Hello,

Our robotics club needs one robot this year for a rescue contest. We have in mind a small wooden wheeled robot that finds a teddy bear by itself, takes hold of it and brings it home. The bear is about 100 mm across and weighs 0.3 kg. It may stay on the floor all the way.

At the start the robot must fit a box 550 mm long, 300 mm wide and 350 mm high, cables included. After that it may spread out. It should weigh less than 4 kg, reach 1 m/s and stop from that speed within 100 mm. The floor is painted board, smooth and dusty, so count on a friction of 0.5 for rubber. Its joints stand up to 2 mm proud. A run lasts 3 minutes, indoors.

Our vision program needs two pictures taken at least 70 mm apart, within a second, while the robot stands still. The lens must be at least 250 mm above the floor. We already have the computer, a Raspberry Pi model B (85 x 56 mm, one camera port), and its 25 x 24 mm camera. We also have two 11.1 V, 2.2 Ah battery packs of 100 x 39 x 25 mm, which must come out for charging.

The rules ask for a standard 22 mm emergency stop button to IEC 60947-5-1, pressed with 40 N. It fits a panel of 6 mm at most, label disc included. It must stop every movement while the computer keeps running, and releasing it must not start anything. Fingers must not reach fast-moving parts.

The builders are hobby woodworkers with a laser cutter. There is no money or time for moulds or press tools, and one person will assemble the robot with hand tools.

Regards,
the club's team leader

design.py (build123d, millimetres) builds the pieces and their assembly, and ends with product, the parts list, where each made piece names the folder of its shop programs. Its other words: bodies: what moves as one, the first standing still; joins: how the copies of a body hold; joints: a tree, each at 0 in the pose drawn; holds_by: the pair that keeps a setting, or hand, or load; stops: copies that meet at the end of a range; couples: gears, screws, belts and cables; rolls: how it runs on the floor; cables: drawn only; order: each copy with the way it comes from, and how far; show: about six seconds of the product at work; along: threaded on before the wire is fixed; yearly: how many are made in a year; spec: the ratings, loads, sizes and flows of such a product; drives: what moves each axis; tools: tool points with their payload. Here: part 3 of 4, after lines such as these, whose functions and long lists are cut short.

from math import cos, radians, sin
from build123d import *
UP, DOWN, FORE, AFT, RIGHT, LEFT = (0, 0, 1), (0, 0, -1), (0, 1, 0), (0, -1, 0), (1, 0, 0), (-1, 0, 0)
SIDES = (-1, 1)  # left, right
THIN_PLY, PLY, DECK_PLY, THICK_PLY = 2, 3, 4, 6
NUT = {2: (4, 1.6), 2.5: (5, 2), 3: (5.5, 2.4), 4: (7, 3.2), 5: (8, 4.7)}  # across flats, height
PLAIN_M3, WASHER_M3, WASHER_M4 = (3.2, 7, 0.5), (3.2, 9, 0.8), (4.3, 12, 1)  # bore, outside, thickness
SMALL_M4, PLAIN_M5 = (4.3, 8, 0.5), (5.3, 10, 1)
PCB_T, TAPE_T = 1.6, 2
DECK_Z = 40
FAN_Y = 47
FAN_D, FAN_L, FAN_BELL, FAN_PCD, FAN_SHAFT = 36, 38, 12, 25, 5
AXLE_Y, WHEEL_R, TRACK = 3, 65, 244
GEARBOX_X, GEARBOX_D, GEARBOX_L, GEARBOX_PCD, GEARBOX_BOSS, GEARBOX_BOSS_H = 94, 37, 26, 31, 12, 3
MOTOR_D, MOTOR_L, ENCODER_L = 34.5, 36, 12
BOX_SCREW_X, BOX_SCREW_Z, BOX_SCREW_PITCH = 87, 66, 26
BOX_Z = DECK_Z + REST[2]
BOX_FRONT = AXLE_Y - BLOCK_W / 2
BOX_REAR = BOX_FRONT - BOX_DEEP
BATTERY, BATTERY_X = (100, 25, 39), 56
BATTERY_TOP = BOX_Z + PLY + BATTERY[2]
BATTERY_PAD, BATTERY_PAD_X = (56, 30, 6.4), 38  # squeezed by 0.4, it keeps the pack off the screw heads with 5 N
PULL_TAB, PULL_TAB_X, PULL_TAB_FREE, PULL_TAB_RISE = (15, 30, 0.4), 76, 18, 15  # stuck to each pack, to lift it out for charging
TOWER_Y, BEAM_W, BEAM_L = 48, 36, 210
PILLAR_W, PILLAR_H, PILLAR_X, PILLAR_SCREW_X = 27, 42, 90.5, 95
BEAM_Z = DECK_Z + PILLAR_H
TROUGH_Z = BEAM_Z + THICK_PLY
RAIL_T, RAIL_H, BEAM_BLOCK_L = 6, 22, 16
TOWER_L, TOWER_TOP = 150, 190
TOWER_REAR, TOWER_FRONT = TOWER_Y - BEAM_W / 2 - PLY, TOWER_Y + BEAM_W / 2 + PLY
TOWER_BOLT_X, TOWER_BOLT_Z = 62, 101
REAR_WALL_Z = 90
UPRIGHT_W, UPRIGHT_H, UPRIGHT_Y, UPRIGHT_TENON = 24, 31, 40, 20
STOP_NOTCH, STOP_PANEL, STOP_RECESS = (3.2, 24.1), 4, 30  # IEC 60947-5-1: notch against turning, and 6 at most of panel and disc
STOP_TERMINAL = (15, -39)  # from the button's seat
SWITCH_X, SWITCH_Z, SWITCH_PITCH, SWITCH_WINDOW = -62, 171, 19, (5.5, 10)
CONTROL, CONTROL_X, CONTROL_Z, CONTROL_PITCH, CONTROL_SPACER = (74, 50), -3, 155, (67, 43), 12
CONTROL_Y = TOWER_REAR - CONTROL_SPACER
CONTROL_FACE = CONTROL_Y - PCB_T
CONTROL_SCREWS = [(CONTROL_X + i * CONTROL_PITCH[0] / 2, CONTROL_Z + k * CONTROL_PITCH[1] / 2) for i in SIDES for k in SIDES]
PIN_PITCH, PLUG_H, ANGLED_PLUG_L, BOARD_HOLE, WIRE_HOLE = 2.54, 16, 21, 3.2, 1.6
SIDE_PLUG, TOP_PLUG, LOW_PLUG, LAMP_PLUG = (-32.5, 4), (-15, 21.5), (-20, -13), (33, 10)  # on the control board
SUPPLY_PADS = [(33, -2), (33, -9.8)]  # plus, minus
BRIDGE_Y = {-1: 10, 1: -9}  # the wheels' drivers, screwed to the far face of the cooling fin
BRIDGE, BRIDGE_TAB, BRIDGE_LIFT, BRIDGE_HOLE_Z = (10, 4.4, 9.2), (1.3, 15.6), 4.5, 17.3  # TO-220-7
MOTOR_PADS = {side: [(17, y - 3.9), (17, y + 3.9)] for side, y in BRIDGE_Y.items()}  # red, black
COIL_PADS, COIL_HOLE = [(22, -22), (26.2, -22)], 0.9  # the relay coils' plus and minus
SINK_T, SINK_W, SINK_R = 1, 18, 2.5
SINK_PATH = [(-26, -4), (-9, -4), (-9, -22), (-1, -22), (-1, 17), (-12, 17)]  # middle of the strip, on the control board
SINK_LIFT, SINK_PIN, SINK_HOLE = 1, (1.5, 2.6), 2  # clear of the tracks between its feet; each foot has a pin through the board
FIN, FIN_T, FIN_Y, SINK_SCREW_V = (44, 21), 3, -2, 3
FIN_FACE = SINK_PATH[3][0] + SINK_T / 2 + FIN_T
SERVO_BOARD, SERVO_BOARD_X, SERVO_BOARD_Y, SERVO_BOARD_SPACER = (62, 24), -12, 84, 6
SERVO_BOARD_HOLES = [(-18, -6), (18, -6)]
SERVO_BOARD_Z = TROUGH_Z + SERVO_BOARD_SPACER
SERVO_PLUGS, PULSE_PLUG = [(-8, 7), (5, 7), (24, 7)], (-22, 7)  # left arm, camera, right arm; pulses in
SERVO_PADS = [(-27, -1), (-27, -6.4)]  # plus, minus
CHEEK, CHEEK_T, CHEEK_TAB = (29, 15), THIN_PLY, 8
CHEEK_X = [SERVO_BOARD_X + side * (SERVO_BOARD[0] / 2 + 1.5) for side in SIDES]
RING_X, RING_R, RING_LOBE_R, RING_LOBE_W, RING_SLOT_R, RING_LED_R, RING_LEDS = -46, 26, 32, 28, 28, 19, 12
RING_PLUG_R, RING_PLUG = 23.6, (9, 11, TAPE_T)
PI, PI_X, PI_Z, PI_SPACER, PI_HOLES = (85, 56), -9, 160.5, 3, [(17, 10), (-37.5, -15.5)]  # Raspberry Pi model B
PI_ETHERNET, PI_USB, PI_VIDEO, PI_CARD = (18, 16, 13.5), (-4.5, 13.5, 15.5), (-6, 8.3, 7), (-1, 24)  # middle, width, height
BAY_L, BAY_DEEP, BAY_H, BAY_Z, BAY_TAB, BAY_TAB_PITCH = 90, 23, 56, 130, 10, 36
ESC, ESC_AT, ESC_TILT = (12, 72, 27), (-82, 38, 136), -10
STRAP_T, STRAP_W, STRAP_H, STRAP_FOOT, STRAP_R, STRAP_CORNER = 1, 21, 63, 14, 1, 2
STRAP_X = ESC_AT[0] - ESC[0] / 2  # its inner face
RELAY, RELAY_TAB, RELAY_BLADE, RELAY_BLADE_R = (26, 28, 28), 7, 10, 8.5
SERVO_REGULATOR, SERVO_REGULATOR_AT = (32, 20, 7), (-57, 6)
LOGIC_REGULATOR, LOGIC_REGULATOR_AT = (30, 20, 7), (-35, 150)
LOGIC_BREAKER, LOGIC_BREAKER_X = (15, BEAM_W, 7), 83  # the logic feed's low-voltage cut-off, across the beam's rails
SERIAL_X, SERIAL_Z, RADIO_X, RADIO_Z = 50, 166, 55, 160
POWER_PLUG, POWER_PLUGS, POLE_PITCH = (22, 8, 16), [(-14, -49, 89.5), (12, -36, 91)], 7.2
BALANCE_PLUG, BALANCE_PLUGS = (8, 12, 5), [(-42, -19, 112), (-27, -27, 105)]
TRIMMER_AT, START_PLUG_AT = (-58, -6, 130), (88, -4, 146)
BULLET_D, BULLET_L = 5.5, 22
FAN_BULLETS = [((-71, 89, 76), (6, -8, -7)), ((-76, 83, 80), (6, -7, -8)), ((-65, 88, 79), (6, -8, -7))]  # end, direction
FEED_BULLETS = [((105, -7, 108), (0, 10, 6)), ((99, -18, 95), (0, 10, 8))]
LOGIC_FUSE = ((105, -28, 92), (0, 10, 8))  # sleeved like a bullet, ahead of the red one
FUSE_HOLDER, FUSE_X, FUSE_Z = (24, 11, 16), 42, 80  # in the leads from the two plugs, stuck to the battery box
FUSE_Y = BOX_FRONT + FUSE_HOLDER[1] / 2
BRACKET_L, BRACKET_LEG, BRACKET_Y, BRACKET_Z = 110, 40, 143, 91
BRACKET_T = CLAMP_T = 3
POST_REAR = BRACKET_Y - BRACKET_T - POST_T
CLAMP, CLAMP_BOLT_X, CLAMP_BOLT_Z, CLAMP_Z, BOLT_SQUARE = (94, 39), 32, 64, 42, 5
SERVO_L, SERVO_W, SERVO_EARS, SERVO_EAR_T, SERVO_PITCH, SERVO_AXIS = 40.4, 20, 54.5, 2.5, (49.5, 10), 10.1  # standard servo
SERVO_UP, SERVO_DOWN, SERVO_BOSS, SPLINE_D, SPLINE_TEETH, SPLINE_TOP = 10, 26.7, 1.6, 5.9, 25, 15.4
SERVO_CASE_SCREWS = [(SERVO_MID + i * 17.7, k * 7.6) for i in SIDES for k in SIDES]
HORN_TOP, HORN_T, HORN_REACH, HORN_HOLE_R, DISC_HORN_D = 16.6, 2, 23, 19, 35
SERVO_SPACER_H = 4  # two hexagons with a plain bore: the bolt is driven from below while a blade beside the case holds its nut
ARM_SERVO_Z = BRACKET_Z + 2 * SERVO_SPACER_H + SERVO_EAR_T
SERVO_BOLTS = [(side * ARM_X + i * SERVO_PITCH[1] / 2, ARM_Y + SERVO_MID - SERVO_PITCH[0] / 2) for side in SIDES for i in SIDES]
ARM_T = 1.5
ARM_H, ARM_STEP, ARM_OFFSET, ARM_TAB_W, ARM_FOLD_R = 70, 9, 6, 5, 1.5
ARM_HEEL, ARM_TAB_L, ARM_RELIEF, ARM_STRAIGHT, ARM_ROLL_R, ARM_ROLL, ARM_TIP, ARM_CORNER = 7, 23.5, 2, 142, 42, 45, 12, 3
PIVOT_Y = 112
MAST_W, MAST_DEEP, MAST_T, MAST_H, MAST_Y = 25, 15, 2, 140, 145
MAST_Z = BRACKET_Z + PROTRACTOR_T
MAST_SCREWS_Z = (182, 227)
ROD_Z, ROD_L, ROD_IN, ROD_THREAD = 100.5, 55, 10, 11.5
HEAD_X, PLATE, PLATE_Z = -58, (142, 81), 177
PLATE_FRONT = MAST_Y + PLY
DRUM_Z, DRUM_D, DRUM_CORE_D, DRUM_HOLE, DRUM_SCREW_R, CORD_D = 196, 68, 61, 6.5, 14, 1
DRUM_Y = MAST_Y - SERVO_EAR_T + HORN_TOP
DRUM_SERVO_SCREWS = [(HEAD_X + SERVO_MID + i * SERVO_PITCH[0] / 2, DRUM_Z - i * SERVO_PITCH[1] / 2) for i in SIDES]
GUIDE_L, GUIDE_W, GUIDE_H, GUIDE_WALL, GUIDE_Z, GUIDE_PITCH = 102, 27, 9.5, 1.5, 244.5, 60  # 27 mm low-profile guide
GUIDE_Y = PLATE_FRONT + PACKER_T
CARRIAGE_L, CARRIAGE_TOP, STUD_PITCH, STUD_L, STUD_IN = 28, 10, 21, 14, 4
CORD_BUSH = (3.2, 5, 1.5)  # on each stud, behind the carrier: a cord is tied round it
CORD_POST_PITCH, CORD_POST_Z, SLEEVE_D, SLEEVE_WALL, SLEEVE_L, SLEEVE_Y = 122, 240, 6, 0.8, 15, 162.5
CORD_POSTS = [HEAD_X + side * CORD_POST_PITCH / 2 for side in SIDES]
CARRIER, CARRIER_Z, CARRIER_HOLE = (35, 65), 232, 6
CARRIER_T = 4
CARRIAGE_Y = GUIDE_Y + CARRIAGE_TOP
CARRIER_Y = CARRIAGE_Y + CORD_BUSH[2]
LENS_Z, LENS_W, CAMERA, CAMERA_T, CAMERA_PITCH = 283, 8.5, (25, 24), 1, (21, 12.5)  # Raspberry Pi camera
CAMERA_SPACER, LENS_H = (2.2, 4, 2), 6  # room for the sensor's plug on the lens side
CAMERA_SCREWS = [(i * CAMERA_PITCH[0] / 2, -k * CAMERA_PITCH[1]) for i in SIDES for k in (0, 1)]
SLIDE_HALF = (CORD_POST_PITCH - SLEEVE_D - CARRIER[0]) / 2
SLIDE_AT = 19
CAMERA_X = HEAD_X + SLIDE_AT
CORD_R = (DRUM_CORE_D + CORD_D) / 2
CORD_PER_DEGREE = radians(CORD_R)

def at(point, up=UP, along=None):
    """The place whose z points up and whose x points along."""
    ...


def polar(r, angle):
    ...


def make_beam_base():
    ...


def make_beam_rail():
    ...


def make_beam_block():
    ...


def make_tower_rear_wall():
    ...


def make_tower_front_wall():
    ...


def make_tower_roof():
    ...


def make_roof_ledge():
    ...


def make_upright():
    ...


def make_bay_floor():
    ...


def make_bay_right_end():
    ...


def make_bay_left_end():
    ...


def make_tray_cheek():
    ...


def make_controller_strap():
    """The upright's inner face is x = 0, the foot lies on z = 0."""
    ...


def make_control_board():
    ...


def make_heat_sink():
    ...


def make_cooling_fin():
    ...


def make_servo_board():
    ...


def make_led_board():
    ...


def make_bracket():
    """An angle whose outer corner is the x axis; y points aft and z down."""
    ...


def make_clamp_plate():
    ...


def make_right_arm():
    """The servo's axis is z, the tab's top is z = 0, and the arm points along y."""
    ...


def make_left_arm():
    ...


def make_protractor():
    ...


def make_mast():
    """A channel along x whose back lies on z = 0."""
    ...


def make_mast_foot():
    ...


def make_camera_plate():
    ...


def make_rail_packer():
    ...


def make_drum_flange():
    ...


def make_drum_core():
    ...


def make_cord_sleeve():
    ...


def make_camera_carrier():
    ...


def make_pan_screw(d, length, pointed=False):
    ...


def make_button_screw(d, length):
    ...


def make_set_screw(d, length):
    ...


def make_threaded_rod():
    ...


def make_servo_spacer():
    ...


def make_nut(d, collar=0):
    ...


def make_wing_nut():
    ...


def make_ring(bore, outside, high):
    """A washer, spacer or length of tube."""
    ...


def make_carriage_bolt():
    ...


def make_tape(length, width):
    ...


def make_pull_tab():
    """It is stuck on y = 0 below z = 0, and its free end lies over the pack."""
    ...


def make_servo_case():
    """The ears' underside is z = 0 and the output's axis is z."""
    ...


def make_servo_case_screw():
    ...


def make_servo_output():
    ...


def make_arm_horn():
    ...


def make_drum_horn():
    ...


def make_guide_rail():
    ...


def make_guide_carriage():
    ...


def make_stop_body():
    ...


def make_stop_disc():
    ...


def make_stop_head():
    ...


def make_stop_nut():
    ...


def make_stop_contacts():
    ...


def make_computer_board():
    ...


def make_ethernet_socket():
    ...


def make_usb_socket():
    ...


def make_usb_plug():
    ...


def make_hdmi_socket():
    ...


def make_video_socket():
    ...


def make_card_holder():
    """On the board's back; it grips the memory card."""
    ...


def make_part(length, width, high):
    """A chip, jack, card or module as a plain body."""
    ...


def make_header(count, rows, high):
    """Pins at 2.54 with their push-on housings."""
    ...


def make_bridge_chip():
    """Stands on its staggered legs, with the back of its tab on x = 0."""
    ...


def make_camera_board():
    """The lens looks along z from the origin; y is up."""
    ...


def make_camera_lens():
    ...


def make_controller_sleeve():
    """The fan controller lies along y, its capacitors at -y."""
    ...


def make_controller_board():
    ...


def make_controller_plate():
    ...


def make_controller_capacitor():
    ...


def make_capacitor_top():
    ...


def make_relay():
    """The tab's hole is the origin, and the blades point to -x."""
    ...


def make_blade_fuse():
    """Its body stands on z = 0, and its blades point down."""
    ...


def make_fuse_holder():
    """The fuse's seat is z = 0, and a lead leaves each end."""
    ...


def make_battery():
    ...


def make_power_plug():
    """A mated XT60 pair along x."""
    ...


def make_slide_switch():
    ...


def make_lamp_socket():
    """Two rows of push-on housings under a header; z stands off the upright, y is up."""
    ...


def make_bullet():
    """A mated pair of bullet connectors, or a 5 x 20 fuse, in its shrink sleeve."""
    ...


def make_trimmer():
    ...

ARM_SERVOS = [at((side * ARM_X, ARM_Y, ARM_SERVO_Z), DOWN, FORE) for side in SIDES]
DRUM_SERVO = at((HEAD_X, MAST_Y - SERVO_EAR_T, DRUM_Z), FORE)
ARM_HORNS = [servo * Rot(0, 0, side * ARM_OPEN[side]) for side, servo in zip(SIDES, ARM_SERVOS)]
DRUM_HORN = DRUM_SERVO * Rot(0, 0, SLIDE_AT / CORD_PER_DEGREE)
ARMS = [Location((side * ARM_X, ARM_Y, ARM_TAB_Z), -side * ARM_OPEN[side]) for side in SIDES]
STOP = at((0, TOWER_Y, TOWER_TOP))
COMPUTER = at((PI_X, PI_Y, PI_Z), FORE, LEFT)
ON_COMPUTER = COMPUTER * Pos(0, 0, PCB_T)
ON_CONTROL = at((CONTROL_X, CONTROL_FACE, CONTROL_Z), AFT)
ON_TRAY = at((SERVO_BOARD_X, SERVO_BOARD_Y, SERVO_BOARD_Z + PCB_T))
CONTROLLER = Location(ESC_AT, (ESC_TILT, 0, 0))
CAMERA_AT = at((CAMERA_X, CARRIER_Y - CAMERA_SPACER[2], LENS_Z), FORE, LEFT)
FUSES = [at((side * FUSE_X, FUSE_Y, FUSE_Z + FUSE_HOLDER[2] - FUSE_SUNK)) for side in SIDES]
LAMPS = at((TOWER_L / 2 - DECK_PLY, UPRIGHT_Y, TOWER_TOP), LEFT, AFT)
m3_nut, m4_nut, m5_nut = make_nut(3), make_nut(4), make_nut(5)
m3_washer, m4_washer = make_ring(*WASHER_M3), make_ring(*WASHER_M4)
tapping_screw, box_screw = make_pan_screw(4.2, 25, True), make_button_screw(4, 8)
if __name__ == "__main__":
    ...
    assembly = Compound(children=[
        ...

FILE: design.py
        *[at((side * BATTERY_PAD_X, BOX_FRONT - PLY, BOX_SCREW_Z), AFT) * make_part(*BATTERY_PAD) for side in SIDES],  # Battery pad
        *[at((side * BATTERY_X, BOX_REAR + PLY + BATTERY[1] / 2, BOX_Z + PLY)) * make_battery() for side in SIDES],  # Battery
        *[at((side * PULL_TAB_X, BOX_REAR + PLY + BATTERY[1], BATTERY_TOP)) * make_pull_tab() for side in SIDES],  # Pull tab
        *[at(place) * make_power_plug() for place in POWER_PLUGS],  # Power plug
        # Beam and tower
        at((0, TOWER_Y, BEAM_Z)) * make_beam_base(),  # Beam base-1
        *[at((0, TOWER_Y + i * (BEAM_W - RAIL_T) / 2 + RAIL_T / 2, TROUGH_Z), AFT) * make_beam_rail() for i in SIDES],  # Beam rail
        *[at((side * TOWER_BOLT_X, TOWER_Y + BEAM_W / 2 - RAIL_T, TROUGH_Z), AFT) * make_beam_block() for side in SIDES],  # Beam block
        at((PILLAR_SCREW_X, TOWER_Y, TROUGH_Z)) * m4_washer,  # Beam washer-1
        *[at((side * PILLAR_SCREW_X, TOWER_Y, TROUGH_Z + STRAP_T)) * tapping_screw for side in SIDES],  # Beam screw
        at((LOGIC_BREAKER_X, TOWER_Y, TROUGH_Z + RAIL_H)) * make_part(*LOGIC_BREAKER),  # Logic breaker-1
        at((0, TOWER_REAR + PLY, REAR_WALL_Z), AFT) * make_tower_rear_wall(),  # Tower rear wall-1
        at((0, TOWER_FRONT, TROUGH_Z), AFT) * make_tower_front_wall(),  # Tower front wall-1
        at((0, TOWER_Y, TOWER_TOP - THICK_PLY)) * make_tower_roof(),  # Tower roof-1
        *[at((0, y, TOWER_TOP - THICK_PLY), AFT) * make_roof_ledge() for y in (TOWER_REAR + 2 * PLY, TOWER_FRONT - PLY)],  # Roof ledge
        *[at((side * TOWER_BOLT_X, TOWER_FRONT, TOWER_BOLT_Z), FORE) * m4_washer for side in SIDES],  # Tower washer
        *[at((side * TOWER_BOLT_X, TOWER_FRONT + WASHER_M4[2], TOWER_BOLT_Z), FORE) * make_pan_screw(4, 50) for side in SIDES],  # Tower bolt
        *[at((side * TOWER_BOLT_X, TOWER_REAR, TOWER_BOLT_Z), AFT, (side, 0, 0)) * make_relay() for side in SIDES],  # Relay
        *[at((side * TOWER_BOLT_X, TOWER_REAR - 2, TOWER_BOLT_Z), AFT) * m4_nut for side in SIDES],  # Tower nut
        at((TOWER_L / 2 - DECK_PLY, UPRIGHT_Y, TOWER_TOP), RIGHT) * make_upright(),  # Upright-1
        LAMPS * make_lamp_socket(),  # Lamp socket-1
        *[LAMPS * at((5.1 * k, 21, 7), FORE) * make_part(4.4, 5, 9) for k in (-1, 0, 1)],  # Status lamp
        STOP * make_stop_disc(),  # Stop disc-1
        STOP * make_stop_body(),  # Stop body-1
        STOP * make_stop_head(),  # Stop head-1
        STOP * Pos(0, 0, -STOP_PANEL) * make_stop_nut(),  # Stop nut-1
        STOP * make_stop_contacts(),  # Stop contacts-1
        at((SWITCH_X, TOWER_REAR + PLY, SWITCH_Z), AFT) * make_slide_switch(),  # Slide switch-1
        *[at((SWITCH_X, TOWER_REAR, SWITCH_Z + k * SWITCH_PITCH / 2), AFT) * make_pan_screw(2, 6) for k in SIDES],  # Switch screw
        at((RING_X, TOWER_Y, TOWER_TOP)) * make_tape(30, 30),  # LED tape-1
        at((RING_X, TOWER_Y, TOWER_TOP + TAPE_T)) * make_led_board(),  # LED board-1
        at((RING_X - RING_PLUG_R - 2, TOWER_Y, TOWER_TOP + TAPE_T), DOWN) * make_part(*RING_PLUG),  # LED plug-1
        # Boards on and in the tower
        at((CONTROL_X, CONTROL_Y, CONTROL_Z), AFT) * make_control_board(),  # Control board-1
        *[at((x, TOWER_REAR, z), AFT) * make_ring(3.2, 6, CONTROL_SPACER) for x, z in CONTROL_SCREWS],  # Control spacer
        *[at((x, CONTROL_FACE, z), AFT) * make_pan_screw(3, 20) for x, z in CONTROL_SCREWS],  # Control screw
        *[at((x, TOWER_REAR + PLY, z), FORE) * m3_nut for x, z in CONTROL_SCREWS],  # Control nut
        ON_CONTROL * at((*SIDE_PLUG, PIN_PITCH), LEFT) * make_header(9, 2, ANGLED_PLUG_L),  # Side plug-1
        ON_CONTROL * Pos(TOP_PLUG) * make_header(10, 1, PLUG_H),  # Top plug-1
        ON_CONTROL * Pos(LOW_PLUG) * make_header(7, 2, PLUG_H),  # Low plug-1
        ON_CONTROL * at((*LAMP_PLUG, PIN_PITCH / 2), RIGHT) * make_header(4, 1, ANGLED_PLUG_L),  # Lamp plug-1
        *[ON_CONTROL * Pos(FIN_FACE, y) * make_bridge_chip() for y in BRIDGE_Y.values()],  # Bridge chip
        ON_CONTROL * make_heat_sink(),  # Heat sink-1
        ON_CONTROL * at((FIN_FACE - FIN_T, FIN_Y, SINK_LIFT), RIGHT) * make_cooling_fin(),  # Cooling fin-1
        ON_CONTROL * at((SINK_PATH[3][0] - SINK_T / 2, SINK_SCREW_V, SINK_W / 2), LEFT) * make_pan_screw(3, 4),  # Fin screw-1
        *[ON_CONTROL * at((FIN_FACE + BRIDGE_TAB[0], y, BRIDGE_HOLE_Z), RIGHT) * make_pan_screw(3, 4) for y in BRIDGE_Y.values()],  # Bridge screw
        at((SERIAL_X, TOWER_REAR, SERIAL_Z), AFT) * make_tape(20, 20),  # Module tape-1
        at((SERIAL_X, TOWER_REAR - TAPE_T, SERIAL_Z), AFT) * make_part(28, 28, PCB_T),  # Serial board-1
        at((SERIAL_X - 5, TOWER_REAR - TAPE_T - PCB_T, SERIAL_Z + 9), AFT) * make_part(8, 10, 5),  # Serial socket-1
        at((RADIO_X, TOWER_REAR + PLY, RADIO_Z), FORE) * make_tape(20, 20),  # Module tape-2
        at((RADIO_X, TOWER_REAR + PLY + TAPE_T, RADIO_Z), FORE) * make_part(36, 42, PCB_T),  # Radio carrier-1
        at((RADIO_X + 7, TOWER_REAR + PLY + TAPE_T + PCB_T, RADIO_Z - 2), FORE) * make_part(18, 34, 8),  # Radio module-1
        at((*SERVO_REGULATOR_AT, TOWER_BOLT_Z + RELAY[1] / 2)) * make_part(*SERVO_REGULATOR),  # Servo regulator-1
        at((LOGIC_REGULATOR_AT[0], TOWER_REAR + PLY, LOGIC_REGULATOR_AT[1]), FORE) * make_part(*LOGIC_REGULATOR),  # Logic regulator-1
        at((SERVO_BOARD_X, SERVO_BOARD_Y, SERVO_BOARD_Z)) * make_servo_board(),  # Servo board-1
        *[at((SERVO_BOARD_X + x, SERVO_BOARD_Y + y, TROUGH_Z)) * make_ring(3.2, 6, SERVO_BOARD_SPACER) for x, y in SERVO_BOARD_HOLES],  # Tray spacer
        *[at((SERVO_BOARD_X + x, SERVO_BOARD_Y + y, SERVO_BOARD_Z + PCB_T)) * make_pan_screw(3, 16) for x, y in SERVO_BOARD_HOLES],  # Tray screw
        *[at((SERVO_BOARD_X + x, SERVO_BOARD_Y + y, BEAM_Z), DOWN) * m3_nut for x, y in SERVO_BOARD_HOLES],  # Tray nut
        *[ON_TRAY * Pos(p) * make_header(3, 1, PLUG_H) for p in SERVO_PLUGS],  # Servo plug
        ON_TRAY * Pos(PULSE_PLUG) * make_header(5, 1, PLUG_H),  # Pulse plug-1
        *[at((x - CHEEK_T / 2, TOWER_FRONT, SERVO_BOARD_Z), RIGHT) * make_tray_cheek() for x in CHEEK_X],  # Tray cheek
        at((STRAP_X, TOWER_Y, TROUGH_Z)) * make_controller_strap(),  # Controller strap-1
        CONTROLLER * make_controller_sleeve(),  # Controller sleeve-1
        CONTROLLER * make_controller_board(),  # Controller board-1
        CONTROLLER * make_controller_plate(),  # Controller plate-1

        *[CONTROLLER * at((0.3, -19, 5.5 * k), AFT) * make_controller_capacitor() for k in SIDES],  # Controller capacitor
        *[CONTROLLER * at((0.3, -38, 5.5 * k), AFT) * make_capacitor_top() for k in SIDES],  # Capacitor top
        # Computer in its bay
        at((PI_X, TOWER_FRONT, BAY_Z)) * make_bay_floor(),  # Bay floor-1
        at((PI_X - BAY_L / 2, TOWER_FRONT, BAY_Z + THIN_PLY), RIGHT) * make_bay_left_end(),  # Bay left end-1
        at((PI_X + BAY_L / 2 - THIN_PLY, TOWER_FRONT, BAY_Z + THIN_PLY), RIGHT) * make_bay_right_end(),  # Bay right end-1
        COMPUTER * make_computer_board(),  # Computer board-1
        ON_COMPUTER * make_ethernet_socket(),  # Ethernet socket-1
        ON_COMPUTER * make_usb_socket(),  # USB socket-1
        ON_COMPUTER * make_hdmi_socket(),  # HDMI socket-1
        ON_COMPUTER * make_video_socket(),  # Video socket-1
        ON_COMPUTER * Pos(-26, -22) * make_part(12, 11.5, 10),  # Audio socket-1
        ON_COMPUTER * Pos(-18, 16) * make_part(3.5, 22, 5.5),  # Ribbon socket-1
        *[ON_COMPUTER * Pos(p) * make_part(11, 11, 1.2) for p in ((-1, -1), (-26, -1))],  # Computer chip
        ON_COMPUTER * Pos(24.5, -24.5) * make_header(13, 2, 8.5),  # Computer header-1
        COMPUTER * make_card_holder(),  # Card holder-1
        COMPUTER * at((43, PI_CARD[0], -0.4), DOWN) * make_part(32, PI_CARD[1], 2.1),  # Memory card-1
        ON_COMPUTER * make_usb_plug(),  # USB plug-1
        *[COMPUTER * at((*p, 0), DOWN) * make_ring(2.7, 5, PI_SPACER) for p in PI_HOLES],  # Computer spacer
        *[ON_COMPUTER * Pos(p) * make_pan_screw(2.5, 12) for p in PI_HOLES],  # Computer screw
        *[COMPUTER * at((*p, -PI_SPACER - PLY), DOWN) * make_nut(2.5) for p in PI_HOLES],  # Computer nut
        # Grabber
        at((0, BRACKET_Y, BRACKET_Z), DOWN) * make_bracket(),  # Bracket-1
        at((0, POST_REAR, CLAMP_Z), AFT) * make_clamp_plate(),  # Clamp plate-1
        *[at((side * CLAMP_BOLT_X, BRACKET_Y, CLAMP_BOLT_Z), FORE) * make_carriage_bolt() for side in SIDES],  # Carriage bolt
        *[at((side * CLAMP_BOLT_X, POST_REAR - CLAMP_T, CLAMP_BOLT_Z), AFT) * make_wing_nut() for side in SIDES],  # Wing nut
        *[at((x, y, BRACKET_Z - BRACKET_T), DOWN) * make_pan_screw(4, 20) for x, y in SERVO_BOLTS],  # Servo bolt
        *[at((x, y, BRACKET_Z + k * SERVO_SPACER_H)) * make_servo_spacer() for k in (0, 1) for x, y in SERVO_BOLTS],  # Servo spacer
        *[at((x, y, ARM_SERVO_Z)) * make_ring(*SMALL_M4) for x, y in SERVO_BOLTS],  # Servo washer
        *[at((x, y, ARM_SERVO_Z + SMALL_M4[2])) * m4_nut for x, y in SERVO_BOLTS],  # Servo nut
        *[servo * make_servo_case() for servo in (*ARM_SERVOS, DRUM_SERVO)],  # Servo case
        *[servo * at((x, y, -SERVO_DOWN), DOWN) * make_servo_case_screw() for servo in (*ARM_SERVOS, DRUM_SERVO) for x, y in SERVO_CASE_SCREWS],  # Servo case screw
        *[horn * make_servo_output() for horn in (*ARM_HORNS, DRUM_HORN)],  # Servo output
        *[horn * make_arm_horn() for horn in ARM_HORNS],  # Arm horn
        ARMS[0] * make_left_arm(),  # Left arm-1
        ARMS[1] * make_right_arm(),  # Right arm-1
        *[arm * at((0, HORN_HOLE_R, -ARM_T), DOWN) * make_pan_screw(2, 8) for arm in ARMS],  # Arm screw
        *[arm * Pos(0, HORN_HOLE_R, HORN_T) * make_nut(2) for arm in ARMS],  # Arm nut
        *[horn * Pos(0, 0, HORN_TOP + t) * make_pan_screw(3, 8) for horn, t in zip((*ARM_HORNS, DRUM_HORN), (ARM_T, ARM_T, 0))],  # Horn screw
        # Mast and camera head
        at((0, PIVOT_Y, BRACKET_Z)) * make_protractor(),  # Protractor-1
        at((0, MAST_Y - MAST_T, MAST_Z)) * make_mast_foot(),  # Mast foot-1
        at((0, PIVOT_Y, BRACKET_Z - BRACKET_T), DOWN) * make_button_screw(5, 16),  # Pivot screw-1
        at((0, MAST_Y, MAST_Z), AFT, UP) * make_mast(),  # Mast-1
        at((0, MAST_Y - MAST_T - ROD_IN + ROD_L, ROD_Z), FORE) * make_threaded_rod(),  # Pointer rod-1
        at((0, MAST_Y, ROD_Z), FORE) * m5_nut,  # Rod nut-1
        at((HEAD_X, PLATE_FRONT, PLATE_Z), AFT) * make_camera_plate(),  # Camera plate-1
        *[at((0, PLATE_FRONT, z), FORE) * make_pan_screw(3, 10) for z in MAST_SCREWS_Z],  # Plate screw
        *[at((0, MAST_Y - MAST_T, z), AFT) * m3_nut for z in MAST_SCREWS_Z],  # Plate nut
        *[at((x, MAST_Y - SERVO_EAR_T, z), AFT) * make_ring(*PLAIN_M3) for x, z in DRUM_SERVO_SCREWS],  # Ear washer
        *[at((x, MAST_Y - SERVO_EAR_T - PLAIN_M3[2], z), AFT) * make_pan_screw(3, 10) for x, z in DRUM_SERVO_SCREWS],  # Ear screw
        *[at((x, PLATE_FRONT, z), FORE) * m3_nut for x, z in DRUM_SERVO_SCREWS],  # Ear nut
        DRUM_HORN * make_drum_horn(),  # Drum horn-1
        *[DRUM_HORN * Pos(0, 0, HORN_TOP + k * PLY) * make_drum_flange() for k in (0, 2)],  # Drum flange
        DRUM_HORN * Pos(0, 0, HORN_TOP + PLY) * make_drum_core(),  # Drum core-1
        *[DRUM_HORN * at((*polar(DRUM_SCREW_R, 90 * k), HORN_TOP - HORN_T), DOWN) * make_pan_screw(2.2, 8, True) for k in range(4)],  # Drum screw
        at((HEAD_X, PLATE_FRONT, GUIDE_Z), FORE) * make_rail_packer(),  # Rail packer-1
        at((HEAD_X, GUIDE_Y, GUIDE_Z), FORE) * make_guide_rail(),  # Guide rail-1
        *[at((HEAD_X + i * GUIDE_PITCH / 2, GUIDE_Y + GUIDE_WALL, GUIDE_Z), FORE) * make_pan_screw(4, 25) for i in SIDES],  # Rail screw
        *[at((HEAD_X + i * GUIDE_PITCH / 2, MAST_Y, GUIDE_Z), AFT) * m4_nut for i in SIDES],  # Rail nut
        at((CAMERA_X, GUIDE_Y, GUIDE_Z), FORE) * make_guide_carriage(),  # Guide carriage-1
        *[at((CAMERA_X + i * STUD_PITCH / 2, CARRIAGE_Y + STUD_L - STUD_IN, GUIDE_Z), FORE) * make_set_screw(3, STUD_L) for i in SIDES],  # Carrier stud
        *[at((CAMERA_X + i * STUD_PITCH / 2, CARRIAGE_Y, GUIDE_Z), FORE) * make_ring(*CORD_BUSH) for i in SIDES],  # Cord bush
        at((CAMERA_X, CARRIER_Y + CARRIER_T, CARRIER_Z), AFT) * make_camera_carrier(),  # Camera carrier-1
        *[at((CAMERA_X + i * STUD_PITCH / 2, CARRIER_Y + CARRIER_T, GUIDE_Z), FORE) * m3_washer for i in SIDES],  # Carrier washer
        *[at((CAMERA_X + i * STUD_PITCH / 2, CARRIER_Y + CARRIER_T + WASHER_M3[2], GUIDE_Z), FORE) * m3_nut for i in SIDES],  # Carrier nut
        CAMERA_AT * make_camera_board(),  # Camera board-1
        CAMERA_AT * make_camera_lens(),  # Camera lens-1
        CAMERA_AT * at((0, 6, -CAMERA_T), DOWN) * make_part(20, 6, 2.5),  # Camera socket-1
        *[CAMERA_AT * Pos(p) * make_ring(*CAMERA_SPACER) for p in CAMERA_SCREWS],  # Camera spacer
        *[CAMERA_AT * at((*p, -CAMERA_T), DOWN) * make_pan_screw(2, 8) for p in CAMERA_SCREWS],  # Camera screw
        *[at((x, MAST_Y, CORD_POST_Z), AFT) * make_pan_screw(4, 40) for x in CORD_POSTS],  # Cord post
        *[at((x, y, CORD_POST_Z), FORE) * m4_nut for y in (PLATE_FRONT, SLEEVE_Y - WASHER_M4[2] - NUT[4][1], SLEEVE_Y + SLEEVE_L + WASHER_M4[2]) for x in CORD_POSTS],  # Post nut
        *[at((x, y, CORD_POST_Z), FORE) * m4_washer for y in (SLEEVE_Y - WASHER_M4[2], SLEEVE_Y + SLEEVE_L) for x in CORD_POSTS],  # Post washer
        *[at((x, SLEEVE_Y, CORD_POST_Z), FORE) * make_cord_sleeve() for x in CORD_POSTS],  # Cord sleeve
        # In the harness
        *[Plane(end, z_dir=way).location * make_bullet() for end, way in FAN_BULLETS + FEED_BULLETS],  # Bullet connector
        Plane(LOGIC_FUSE[0], z_dir=LOGIC_FUSE[1]).location * make_bullet(),  # Logic fuse-1
        *[place * make_fuse_holder() for place in FUSES],  # Fuse holder
        FUSES[0] * make_blade_fuse(),  # Fan fuse-1
        FUSES[1] * make_blade_fuse(),  # Drive fuse-1
        *[at(place) * make_part(*BALANCE_PLUG) for place in BALANCE_PLUGS],  # Balance plug
        at(TRIMMER_AT, AFT) * make_trimmer(),  # Trimmer-1
        at(START_PLUG_AT) * make_header(3, 2, PLUG_H),  # Start plug-1
    ])


# ---- The harness


def spot(place, *point):
    """A point of a placed unit."""
    return tuple((place * Pos(*point)).position)


def course(first, points, last):
    """The points, and the direction in which a smooth wire passes each."""
    spots = [Vector(point) for point in points]
    between = [(b - a).normalized() + (c - b).normalized() for a, b, c in zip(spots, spots[1:], spots[2:])]
    return spots, [way.normalized() for way in (Vector(first), *between, Vector(last))]


def wires(d, colours, first, points, last, across=None, across_end=None, turns=0, flat=1, bodies=()):
    """One wire, or a ribbon whose cores lie side by side along across for the first flat points, and then twist to across_end."""
    spots, ways = course(first, points, last)
    sides = [Vector(across or (0, 0, 0))] * len(spots)
    if across:
        for k, way in enumerate(ways):
            side = sides[k if k < flat else k - 1]
            sides[k] = (side - way * side.dot(way)).normalized()
        twist = (90 - sides[-1].get_signed_angle(Vector(across_end or sides[-1]), ways[-1])) % 180 - 90
        sides = [side.rotate(Axis((0, 0, 0), way), (360 * turns - twist) * max(k + 1 - flat, 0) / (len(ways) - flat)) for k, (side, way) in enumerate(zip(sides, ways))]
    on = [*bodies, *["frame"] * (len(spots) - len(bodies))]
    cores = colours.split()
    return [{"d": d, "finish": f"{COLOURS.get(colour, colour)} plastic",
             "through": [[body, [round(v, 2) for v in point + side * d * (k - (len(cores) - 1) / 2)], [round(v, 3) for v in way]] for body, point, side, way in zip(on, spots, sides, ways)]}
            for k, colour in enumerate(cores)]


def pole(plug, side, plus):
    x, y, z = POWER_PLUGS[plug]
    return x + side * POWER_PLUG[0] / 2, y, z + (POWER_PLUG[2] + plus * POLE_PITCH) / 2


def blade(side, rear, high, along=4):
    """A flag terminal on the relay of that side: the contact's blades are fore and aft, the coil's high and low."""
    x = TOWER_BOLT_X - RELAY_TAB - RELAY[0] - RELAY_BLADE + along
    return side * x, TOWER_REAR - RELAY[2] / 2 - rear * RELAY_BLADE_R - (3.15 if high else 0.4 if along else 0), TOWER_BOLT_Z + high * RELAY_BLADE_R


def fuse(side, outlet):
    """An end of that side's fuse holder; the outlet is toward the middle."""
    return side * (FUSE_X + (-1 if outlet else 1) * FUSE_HOLDER[0] / 2), FUSE_Y, FUSE_Z + FUSE_HOLDER[2] / 2


def servo_regulator(end, plus):
    """Its input pads are at the right end, its output at the left."""
    return SERVO_REGULATOR_AT[0] + end * SERVO_REGULATOR[0] / 2, SERVO_REGULATOR_AT[1] + plus * 3, TOWER_BOLT_Z + (RELAY[1] + SERVO_REGULATOR[2]) / 2


def breaker(end, plus):
    """The logic feed enters the cut-off at its right end and leaves at its left."""
    return LOGIC_BREAKER_X + end * LOGIC_BREAKER[0] / 2, TOWER_Y + plus * 4, TROUGH_Z + RAIL_H + LOGIC_BREAKER[2] / 2


def pad(place):
    return spot(ON_CONTROL, *place, 0)


def pin(plug, along, row=0):
    """The mouth of a plug on the control board, so many pins from its middle."""
    if plug == SIDE_PLUG:
        return spot(ON_CONTROL, plug[0] - ANGLED_PLUG_L, plug[1] + along * PIN_PITCH, (1 + row / 2) * PIN_PITCH)
    return spot(ON_CONTROL, plug[0] + along * PIN_PITCH, plug[1] + row * PIN_PITCH / 2, PLUG_H)


def motor_plug(side, along):
    return side * (GEARBOX_X - GEARBOX_L - MOTOR_L - ENCODER_L - 4), AXLE_Y + along, WHEEL_R + 6.5


def beyond(bullet):
    return tuple(Vector(bullet[0]) + Vector(bullet[1]).normalized() * BULLET_L)


def grommet(servo):
    return spot(servo, SERVO_AXIS + 2, 0, 3 - SERVO_DOWN)


def cord(side, y):
    """From the knot in the drum, round its core and a post, to a loop on the carriage; the two are wound in opposite senses.
    The right one begins as a rubber band, which keeps both taut with 3 N."""
    def on_circle(x, z, r, angle, depth):
        u, v = polar(r, angle)
        return [x + u, depth, z + v], [-side * v / r, 0, side * u / r]

    knot, leaves = 90 - SLIDE_AT / CORD_PER_DEGREE, 90 + side * 237
    post, bend, tied = CORD_POSTS[side > 0], (SLEEVE_D + CORD_D) / 2 + 0.05, (CARRIAGE_Y + CARRIER_Y) / 2
    wraps = [["drum", *on_circle(HEAD_X, DRUM_Z, CORD_R + 0.1, knot + side * turn, y)] for turn in range(0, round(side * (leaves - knot)) - 75, 20)]
    tangents = [["frame", *on_circle(HEAD_X, DRUM_Z, CORD_R + 0.1, leaves - side * turn, y)] for turn in range(60, -1, -20)]
    turns = [["frame", *on_circle(post, CORD_POST_Z, bend, leaves + side * turn, tied - back)] for turn, back in ((0, 0.6), (61, 0.3), (123, 0))]
    loop = [["camera", *on_circle(CAMERA_X + side * STUD_PITCH / 2, GUIDE_Z, (CORD_BUSH[1] + CORD_D) / 2 + 0.05, 90 + side * turn, tied)] for turn in (0, 90, 180, 270)]
    runs = [("orange rubber", [*wraps, *tangents[:2]]), ("white fabric", [*tangents[1:], *turns, *loop])] if side > 0 else [("white fabric", [*wraps, *tangents, *turns, *loop])]
    return [{"d": CORD_D, "finish": finish, "through": through} for finish, through in runs]


COLOURS = {"red": "#c8372a", "orange": "#e0702a", "yellow": "#d8bc20", "green": "#2a9a70", "lime": "#58b830", "blue": "#2c4a9c", "purple": "#5c4a94",
           "pink": "#d04a62", "brown": "#6a4424", "grey": "#8c8a84", "white": "#dcd8cc", "black": "#202020"}
SERVO_LEAD = "yellow red brown"
ESC_REAR, ESC_FRONT = (CONTROLLER * Pos(0, i * ESC[1] / 2) for i in SIDES)
LOGIC = at((LOGIC_REGULATOR_AT[0], TOWER_REAR + PLY + LOGIC_REGULATOR[2] / 2, LOGIC_REGULATOR_AT[1]))
TAIL_Y = DRUM_Y + 1.5 * PLY
GPIO = ON_COMPUTER * Pos(24.5, -24.5, 8.5)

# Rails, with their source, voltage and current
#   Fan     right pack 11.1 V - XT60 - 25 A fuse - left relay - speed controller - fan motor by three leads, 20 A at most; 2.5 mm2 or more throughout
#   Drive   left pack 11.1 V - XT60 - 10 A fuse - right relay - control board; each gear motor on its own 5 A H-bridge, held to 3.3 A by its shunt (4.3 A stalled); 1 mm2 or more
#   Servo   right relay - 6 V, 8 A regulator - servo board - three servos of 2.5 A at stall, each by its three-core lead; 0.75 mm2
#   Logic   right pack - 3 A fuse at the pack - bullets - low-voltage cut-off, 9.6 V - slide switch, 1.5 A, and from there: the stop circuit; the control board's own 5 V regulator;
#           the 5 V, 3 A regulator for the computer (and through it camera, LED ring and serial module) and the radio. Switched off, only the cut-off itself draws current, under 0.1 mA
# Inputs and outputs:
#   Stop    slide switch - closed contact - both relay coils, 0.3 A - the control board's latch - minus. Pressing it drops fan, wheels and servos and clears
#           the latch; releasing it starts nothing. Only pushing the start plug's loop in anew sets the latch, and pulling it out begins the run
#   Control board: both encoders and the servo pulses on the low plug; throttle, trimmer, start plug and the serial module's reset on the top plug;
#           switched 11.1 V, radio and serial data on the side plug; status lamps on the lamp plug; the coils on two pads. It reads the stop contact,
#           both packs and both motor currents, and clears the latch under 9.9 V, or when a wheel has stalled for 2 s
#   Computer: camera by the flat ribbon, serial module by USB, LED ring on its header (3.3 V data, raised to 5 V on the ring; nothing returns)
CABLES = [
    # Packs to their plugs, and their balance leads; three cells take a fourth core
    *wires(4.2, "red", (2, 0, 5), [(-104, -33, BATTERY_TOP), (-86, -34, 104), (-40, -38, 102), pole(1, -1, 1)], RIGHT),
    *wires(4.2, "black", (3, 0, 4), [(-103, -40, BATTERY_TOP), (-84, -39, 99), (-40, -39, 97), pole(1, -1, -1)], RIGHT),
    *wires(4.2, "red", (-1, 0, 1), [(38, -47, BATTERY_TOP), (16, -48, 107), pole(0, 1, 1)], (-2, 0, -1)),
    *wires(4.2, "black", (-1, 0, 1), [(56, -42, BATTERY_TOP), (34, -42, 95), pole(0, 1, -1)], LEFT),
    *wires(1.3, "yellow black red black", UP, [(-92, -28, BATTERY_TOP), (-86, -24, 102), (-68, -20, 113), (BALANCE_PLUGS[0][0] - 4, BALANCE_PLUGS[0][1], BALANCE_PLUGS[0][2] + 2.5)], RIGHT, RIGHT, FORE),
    *wires(1.3, "yellow black red black", (-1, 1, 4), [(12, -27.5, BATTERY_TOP), (2, -25, 108), (-12, -26, 122), (-24, -27, 119), (*BALANCE_PLUGS[1][:2], BALANCE_PLUGS[1][2] + 5)], DOWN, RIGHT, FORE),
    # Fan rail
    *wires(3.5, "red", LEFT, [pole(0, -1, 1), (-42, -44, 108), (-62, -30, 107), (-67, -15, 95), fuse(-1, 0)], RIGHT),
    *wires(3.5, "red", RIGHT, [fuse(-1, 1), (-17, -3, 89), (-9, 12, 95), blade(-1, -1, 0, 0)], LEFT),
    *wires(3.5, "red", AFT, [blade(-1, 1, 0), (-31, -8, 108), (-50, -12, 124), (-70, -11, 128), spot(ESC_REAR, 4, 0, -11)], (-1, 2, 0)),
    *wires(3.5, "black", LEFT, [pole(0, -1, -1), (-50, -47, 99), (-75, -35, 113), (-90, -15, 137), spot(ESC_REAR, -4, 0, 11)], (1, 4, 2)),
    *[cable for k, bullet in enumerate(FAN_BULLETS) for cable in (
        *wires(3.5, "yellow", (0, 6, -1), [spot(ESC_FRONT, 1, 0, 8 * (k - 1)), (-80 - 3 * (k % 2) + 3 * (k // 2), 98 - 5 * (k % 2), 104 + 4 * k), bullet[0]], bullet[1]),
        *wires(3.5, "pink", bullet[1], [beyond(bullet), (-FAN_D / 2, FAN_Y + 4 * (0, -1, 1)[k], DECK_Z + 8)], RIGHT))],
    # Drive rail
    *wires(3.5, "red", RIGHT, [pole(1, 1, 1), (44, -34, 107), (62, -26, 104), (67, -14, 94), fuse(1, 0)], LEFT),
    *wires(3.5, "red", LEFT, [fuse(1, 1), (17, -3, 88), (8, 13, 94), blade(1, -1, 0, 0)], RIGHT),
    *wires(3, "red", AFT, [blade(1, 1, 0), (24, -18, 108), (33, -27, 128), (34, -12, 149), pad(SUPPLY_PADS[0])], FORE),
    *wires(3, "black", RIGHT, [pole(1, 1, -1), (47, -27, 102), (50, -17, 128), (38, -4, 144), pad(SUPPLY_PADS[1])], FORE),
    *wires(2.5, "red", AFT, [pad(MOTOR_PADS[-1][0]), (17, -10, 158), (26, -29, 141), (3, -27, 113), (-4, -9, 86), motor_plug(-1, -6)], LEFT),
    *wires(2.5, "black", AFT, [pad(MOTOR_PADS[-1][1]), (10, -10, 162), (4, -17, 134), (-4, -11, 104), (-5, -2, 82), motor_plug(-1, -3)], LEFT),
    *wires(2.5, "red", AFT, [pad(MOTOR_PADS[1][0]), (22, -9, 138), (40, -32, 122), (24, -31, 112), (7, -16, 97), (6, -6, 80), motor_plug(1, -6)], RIGHT),
    *wires(2.5, "black", AFT, [pad(MOTOR_PADS[1][1]), (15, -12, 145), (33, -22, 128), (22, -24, 112), (6, -8, 96), (6, -1, 80), motor_plug(1, -3)], RIGHT),
    *wires(1.4, "red yellow blue white", AFT, [pin(LOW_PLUG, 1.5, -1), (-24, -12, 136), (-38, -11, 123), (-28, -9, 113), (-12, -2, 96), (-8, 6, 78), motor_plug(-1, 3)], LEFT, RIGHT, FORE),
    *wires(1.5, "orange orange white orange", AFT, [pin(LOW_PLUG, 1.5, 1), (-17, -12, 136), (-7, -14, 121), (16, -12, 124), (25, -10, 115), (12, 0, 98), (8, 6, 79), motor_plug(1, 3)], RIGHT, RIGHT, FORE),
    # Servo rail
    *wires(2, "red", AFT, [blade(1, 1, 0, 2), (12, -10, 108), (-14, -3, 117), servo_regulator(1, 1)], (-3, 1, 0)),
    *wires(2, "black", RIGHT, [pole(1, 1, -1), (35, -25, 96), (24, -13, 103), (-10, -10, 112), (-28, -4, 119), servo_regulator(1, -1)], (-2, 1, 0)),
    *[cable for k, colour in enumerate(("red", "black")) for cable in wires(
        2, colour, LEFT, [servo_regulator(-1, 1 - 2 * k), (-82 - 2 * k, 20, 116), (-78 - 2 * k, 40 + 2 * k, 114), (-56, 47 + 2 * k, 115), (0, 55 + 2 * k, 116), (48 - 2 * k, 60, 134),
                          (63 - 2 * k, 54, 163), (65 - 2 * k, 62, 174), (65 - 2 * k, 70, 174), (65 - 2 * k, 77, 163), (59 + 2 * k, 76, 140), (42, 81 - 2 * k, 118),
                          (0, 82 - 3 * k, 117), (-33, 83 - 5 * k, 112), spot(ON_TRAY, *SERVO_PADS[k], 0)], DOWN)],
    *wires(1.5, "brown grey white purple blue", AFT, [pin(LOW_PLUG, -2), (-36, -11, 141), (-60, -2, 151), (-80, 24, 158), (-87, 72, 150), (-72, 102, 124), (-50, 106, 122), (-37, 96, 122), spot(ON_TRAY, *PULSE_PLUG, PLUG_H)], DOWN, DOWN, RIGHT),
    *[cable for side, servo, plug in zip(SIDES, ARM_SERVOS, SERVO_PLUGS[::2]) for cable in wires(
        1.2, SERVO_LEAD, FORE, [grommet(servo), (side * 46, 179, 121), (side * 54, 168, 113), (side * 53, 142, 120), (side * 48, 118, 130), (side * 28, 100, 124), spot(ON_TRAY, *plug, PLUG_H)], DOWN, RIGHT, RIGHT)],
    *wires(1.2, SERVO_LEAD, RIGHT, [grommet(DRUM_SERVO), (-39, 124, 202), (-58, 135, 219), (-88, 137, 209), (-92, 133, 188), (-62, 124, 181), (-34, 119, 180), (-19, 117, 158), (-10, 103, 128), spot(ON_TRAY, *SERVO_PLUGS[1], PLUG_H)], DOWN, UP, RIGHT),
    # Stop circuit
    *wires(1.5, "orange", FORE, [(SWITCH_X - 2, TOWER_REAR + PLY + 9, SWITCH_Z + 4), (-56, 52, 168), (-34, 52, 144), (0, 50, 135), (26, 48, 142), spot(STOP, STOP_TERMINAL[0], 0, STOP_TERMINAL[1])], LEFT),
    *wires(1.5, "red", LEFT, [spot(STOP, -STOP_TERMINAL[0], 0, STOP_TERMINAL[1]), (-28, 48, 160), (-28, 43, 176), (-28, 34, 180), (-28, 21, 182), (-31, -4, 181), (-33, -10, 160), (-29, -8, 128), (-25, 1, 113), blade(-1, 0, 1)], FORE),
    *wires(1.5, "orange", AFT, [blade(-1, 0, 1, 2), (-20, -8, 120), (-6, -20, 118), (14, -17, 120), (21, -4, 114), blade(1, 0, 1)], FORE),
    *wires(1.5, "orange", AFT, [blade(-1, 0, -1, 2), (-18, -8, 98), (-22, -18, 114), (-6, -23, 114), (12, -14, 104), (19, -2, 94), blade(1, 0, -1, 2)], FORE),
    *wires(1.5, "orange", AFT, [blade(1, 0, 1, 7), (26, 2, 114), (22, -1, 125), pad(COIL_PADS[0])], FORE),
    *wires(1.5, "black", AFT, [blade(1, 0, -1, 6), (25, -4, 96), (29, -9, 113), (26, -4, 129), pad(COIL_PADS[1])], FORE),
    # Logic rail
    *[cable for colour, (end, way) in (("red", LOGIC_FUSE), ("black", FEED_BULLETS[1])) for cable in wires(2.5, colour, (0, 1, 2), [(end[0] - 2, -33, BATTERY_TOP), end], way)],
    *wires(2.5, "red", LOGIC_FUSE[1], [beyond(LOGIC_FUSE), FEED_BULLETS[0][0]], FEED_BULLETS[0][1]),
    *wires(2.5, "red", FEED_BULLETS[0][1], [beyond(FEED_BULLETS[0]), (103, 29, 122), breaker(1, 1)], LEFT),
    *wires(2.5, "red", LEFT, [breaker(-1, 1), (60, 52, 121), (-30, 56, 130), (-60, 57, 152), (SWITCH_X, TOWER_REAR + PLY + 9, SWITCH_Z - 4)], AFT),
    *wires(2.5, "black", FEED_BULLETS[1][1], [beyond(FEED_BULLETS[1]), (100, 22, 116), breaker(1, -1)], LEFT),
    *wires(2.5, "black", LEFT, [breaker(-1, -1), (56, 46, 118), (10, 40, 130), spot(LOGIC, LOGIC_REGULATOR[0] / 2, 0, -7)], (-2, 0, 1)),
    *wires(2, "red", FORE, [(SWITCH_X, TOWER_REAR + PLY + 9, SWITCH_Z + 4), (-53, 47, 174), (-44, 39, 169), spot(LOGIC, -7, 0, LOGIC_REGULATOR[1] / 2)], DOWN),
    *wires(1.3, "red white", UP, [spot(LOGIC, -11, 0, LOGIC_REGULATOR[1] / 2), (-54, 44, 164), (-71, 42, 161), (-80, 28, 163), (-72, 12, 159), pin(SIDE_PLUG, 0)], RIGHT, RIGHT, UP),  # from the regulator's input terminals
    *wires(1.3, "grey black", LEFT, [spot(LOGIC, -LOGIC_REGULATOR[0] / 2, 0, 8), (-68, 44, 163), (-81, 62, 161), (-78, 92, 144), (-60, 99, 138), spot(GPIO, 14, 0, 0)], AFT, UP, UP),
    *wires(1.3, "red black", RIGHT, [spot(LOGIC, LOGIC_REGULATOR[0] / 2, 0, 6), (10, 36, 156), (RADIO_X - 18, TOWER_REAR + PLY + TAPE_T + 1, RADIO_Z)], RIGHT, UP, UP),
    # Signals
    *wires(1.6, "yellow blue", LEFT, [pin(SIDE_PLUG, -3.5), (-79, 19, 160), (-94, 46, 165), (-84, 57, 168), (-60, 61, 162), (20, 59, 160), (44, 50, 160), (RADIO_X - 2, TOWER_REAR + PLY + 8, RADIO_Z)], (2, -1, 0), DOWN, UP),
    *wires(1.5, "green lime green", LEFT, [pin(SIDE_PLUG, 3), (-68, 10, 164), (-70, 15, 155), (-58, 20, 151), (0, 21, 154), (SERIAL_X - 14, TOWER_REAR - TAPE_T - 1, SERIAL_Z - 6)], RIGHT, UP, UP),
    *wires(1.5, "yellow blue", AFT, [spot(ESC_REAR, 5, 0, 0), (-68, -5, 136), (-54, 0, 140), (-44, -5, 162), (-33, -10, 175), pin(TOP_PLUG, -1)], FORE, UP, RIGHT),
    *wires(1.5, "white white white", AFT, [pin(TOP_PLUG, -3.5), (-37, -11, 171), (-46, -12, 158), (-50, -8, 142), (TRIMMER_AT[0] + 4, TRIMMER_AT[1] - 1.5, TRIMMER_AT[2] + 4)], (-1, 0, -1), UP, FORE),
    *wires(1.6, "yellow pink white blue", AFT, [pin(TOP_PLUG, 1.5), (-5, -14, 174), (26, -19, 172), (48, -18, 174), (78, -13, 171), (START_PLUG_AT[0], START_PLUG_AT[1], START_PLUG_AT[2] + PLUG_H)], DOWN, UP, RIGHT),
    *wires(1, "green", DOWN, [(START_PLUG_AT[0] + 2.5, *START_PLUG_AT[1:]), (95, 4, 139), (97, 20, 148), (93, 24, 166), (89, 14, 158), (86, 3, 140), (START_PLUG_AT[0] - 2.5, *START_PLUG_AT[1:])], UP),
    *wires(1.5, "red white", AFT, [pin(TOP_PLUG, 4), (-2, -10, 182), (18, -10, 182), (38, -8, 172), (50, -8, 152), (64, -9, 138), (76, -2, 140), (72, 8, 152), (SERIAL_X + 10, TOWER_REAR - TAPE_T - PCB_T, SERIAL_Z - 9)], FORE, RIGHT, turns=2),
    *wires(1.4, "green blue yellow pink", (0, -1, -1), [spot(LAMPS, 2, 7, 3.2), (67.5, 26, 193), (76, 16, 186), (85, 9, 174), (76, 9, 164), spot(ON_CONTROL, LAMP_PLUG[0] + ANGLED_PLUG_L, LAMP_PLUG[1], PIN_PITCH / 2)], LEFT, RIGHT, UP),
    *wires(4.2, "black", (2, 0, -1), [spot(ON_COMPUTER, -76, PI_USB[0], 11.8), (84, 70, 138), (88, 44, 132), (90, 20, 152), (80, 12, 180), (60, 15, 194), (SERIAL_X - 5, TOWER_REAR - TAPE_T - PCB_T - 2.5, SERIAL_Z + 14)], (-1, 0, -3)),
    *wires(1.6, "green yellow blue white pink", LEFT, [(RING_X - RING_PLUG_R - 2 - RING_PLUG[0] / 2, TOWER_Y, TOWER_TOP + TAPE_T / 2), (-86, 53, 185), (-92, 68, 168), (-88, 88, 152), (-69, 104, 143), (-46, 99, 139), spot(GPIO, 5, 0, 0)], AFT, AFT, UP),
    *wires(1, "white " * 16, UP, [spot(CAMERA_AT, 0, 9, -CAMERA_T - 1.2), (-39, 164, 306), (-35, 150, 313), (-27, 124, 290), (-20, 109, 257), (-16, 111, 225), (-16, 116, 198), (-9, 108, 181), (2, 92, 176.5), spot(ON_COMPUTER, -18, 16, 5.5)], AFT, RIGHT, UP, flat=6, bodies=["camera"] * 2),
    *cord(-1, DRUM_Y + PLY + 0.9), *cord(1, DRUM_Y + PLY + 2.1),
    *wires(CORD_D, "white", DOWN, [(HEAD_X - CORD_R - CORD_D, TAIL_Y, DRUM_Z), (-88, TAIL_Y, 174), (-82, TAIL_Y, 160)], (1, 0, -2)),
    *wires(1.6, "red red", DOWN, [(-82, TAIL_Y, 160), (-84, TAIL_Y, 152), (-90, TAIL_Y, 146)], (-1, 0, -1), RIGHT),
]

# ---- The product


def made(name, material, finish, **more):
    return {name: {"folder": name.lower().replace(" ", "_"), "material": material, "finish": finish, **more}}


def standard(size, *names):
    return {name: {"bought": size} for name in names}


def unit(bought, *parts):
    """One bought unit; each part is its name, material, finish, grams and, if it has any, threads."""
    return {name: {"bought": bought, "material": material, "finish": finish, "grams": grams, **({"threads": threads} if threads else {})} for name, material, finish, grams, *threads in parts}


def thread(d, pitch, x, y, z0, z1, male=False):
    return {"male": male, "d": d, "pitch": pitch, "from": [x, y, z0], "to": [x, y, z1]}


def copies(name, last, first=1):
    return [f"{name}-{k}" for k in range(first, last + 1)]


def one(*names):
    return [f"{name}-1" for name in names]


def put(what, way=None, travel=30):
    return {"put": [what] if isinstance(what, str) else what, **({"from": list(way), "travel": travel} if way else {})}


def group(name, *steps):
    return {"group": name, "steps": list(steps)}


def joined(how, first, *others):
    return [[first, other, how] for other in others]


def servo_parts(k):
    return [f"Servo case-{k}", f"Servo output-{k}", *copies("Servo case screw", 4 * k, 4 * k - 3)]


def wheel_body(k):
    return [f"{name}-{k}" for name in ("Drive shaft", "Hub", "Hub set screw", "Wheel", "Tyre", "Wheel screw")] + copies("Drive pin", 2 * k, 2 * k - 1) + copies("Bearing inner ring", 2 * k, 2 * k - 1)


def arm_body(k, arm):
    return [arm] + [f"{name}-{k}" for name in ("Servo output", "Arm horn", "Arm screw", "Arm nut", "Horn screw")]

def drive_steps(k, out, inward):
    return [
        group(f"drive {k}", put(f"Motor block-{k}"),
              put([f"{name}-{k}" for name in ("Gearbox", "Drive motor", "Encoder", "Drive shaft")], inward, 60),
              put(copies("Gearbox screw", 6 * k, 6 * k - 5), out, 22),
              group(f"hub {k}", put(f"Hub-{k}"), put(copies("Drive pin", 2 * k, 2 * k - 1), out, 12),
                    *[put([f"Bearing inner ring-{n}", f"Bearing outer ring-{n}"], inward, 15) for n in (2 * k, 2 * k - 1)]),
              put(f"@hub {k}", out, 25), put(f"Hub set screw-{k}", UP, 25),
              group(f"wheel {k}", put(f"Wheel-{k}"), {"put": [f"Tyre-{k}"], "in_place": "opened"}),
              put(f"@wheel {k}", out, 15), put(f"Wheel screw-{k}", out, 12))]


def guard_steps(k, out):
    return [group(f"guard {k}", put(f"Guard cheek-{k}"), put(f"Guard arch-{2 * k - 1}", out), put(f"Guard arch-{2 * k}", out)),
            put(f"@guard {k}", UP, 100), put(f"Guard cover-{k}", out), put(copies("Guard screw", 4 * k, 4 * k - 3), out, 12)]


def arm_steps(k, arm):
    return [group(f"arm {k}", put(arm), put(f"Arm horn-{k}", UP, 20), put(f"Arm screw-{k}", DOWN, 12), put(f"Arm nut-{k}", UP, 10)),
            put(f"@arm {k}", DOWN, 50), put(f"Horn screw-{k}", DOWN, 12)]


BLACK, WHITE, GREEN, STEEL = "black plastic", "white plastic", "#1f5a35 plastic", "zinc steel"
VARNISHED, PALE, BARE = "oak", "maple", "aluminium"
SERVO = {"rated": 0.33, "peak": 1, "speed": 350}  # at 6 V: it holds a third of its stall torque for long; sliding the toy takes 0.27
WHEEL_DRIVE = {"rated": 0.35, "peak": 0.9, "speed": 900}  # at 11.1 V: 1.3 A for long, at that speed; the peak is the controller's limit of 3.3 A
ARM_END = polar(ARM_ROLL_R, ARM_ROLL)
ARM_TIPS = [tuple((arm * Pos(side * (ARM_OFFSET - ARM_ROLL_R + ARM_END[0] - polar(ARM_TIP, ARM_ROLL)[1]), ARM_STRAIGHT + ARM_END[1] + polar(ARM_TIP, ARM_ROLL)[0], ARM_STEP - ARM_H / 2)).position) for side, arm in zip(SIDES, ARMS)]
SLIDE_RANGE = [-SLIDE_HALF - SLIDE_AT, SLIDE_HALF - SLIDE_AT]
COMPUTER_PARTS = one("Computer board", "Ethernet socket", "USB socket", "HDMI socket", "Video socket", "Audio socket", "Ribbon socket", "Computer header", "Card holder") + copies("Computer chip", 2)
CONTROL_PLUGS, TRAY_PLUGS = one("Side plug", "Top plug", "Low plug", "Lamp plug"), copies("Servo plug", 3) + one("Pulse plug")
CAMERA_PARTS = one("Camera board", "Camera lens", "Camera socket")

product = {
    "name": "A wooden wheeled contest robot",
    "yearly": 1,
    "pieces": {
        **made("Chamber roof", "plywood", VARNISHED), **made("Seal frame", "plywood", VARNISHED), **made("Felt seal", "felt", "#9a9a70 felt"),
        **made("Inlet doubler", "plywood", PALE), **made("Side batten", "spruce", "pine"), **made("Impeller bush", "aluminium 6061-T6", BARE), **made("Module shim", "aluminium 5052-H32", BARE),
        **made("Glide", "PTFE", WHITE), **made("Rib", "plywood", PALE), **made("Side rib", "plywood", PALE), **made("Bolster", "spruce", "spruce"),
        **made("Gauge block", "plywood", PALE), **made("Deck", "plywood", VARNISHED), **made("Deck rim", "plywood", PALE),
        **made("Side wall", "plywood", "cherry"), **made("Front skirt", "plywood", VARNISHED), **made("Rear skirt", "plywood", VARNISHED),
        **made("Lead pad", "plywood", VARNISHED), **made("Pillar", "spruce", "spruce"), **made("Front post", "spruce", "spruce"),
        **made("Module rest", "spruce", "pine"), **made("Impeller", "PA12", "dark grey plastic"), **made("Inlet ring", "PA12", "dark grey plastic"),
        **made("Motor block", "aluminium 6061-T6", BARE), **made("Hub", "aluminium 6061-T6", BARE), **made("Wheel", "acetal (POM)", "#2a2a2c plastic"),
        **made("Tie plate", "plywood", "dark grey paint"), **made("Box front wall", "plywood", VARNISHED), **made("Box rear wall", "plywood", VARNISHED),
        **made("Box floor", "plywood", VARNISHED), **made("Box end", "plywood", VARNISHED),
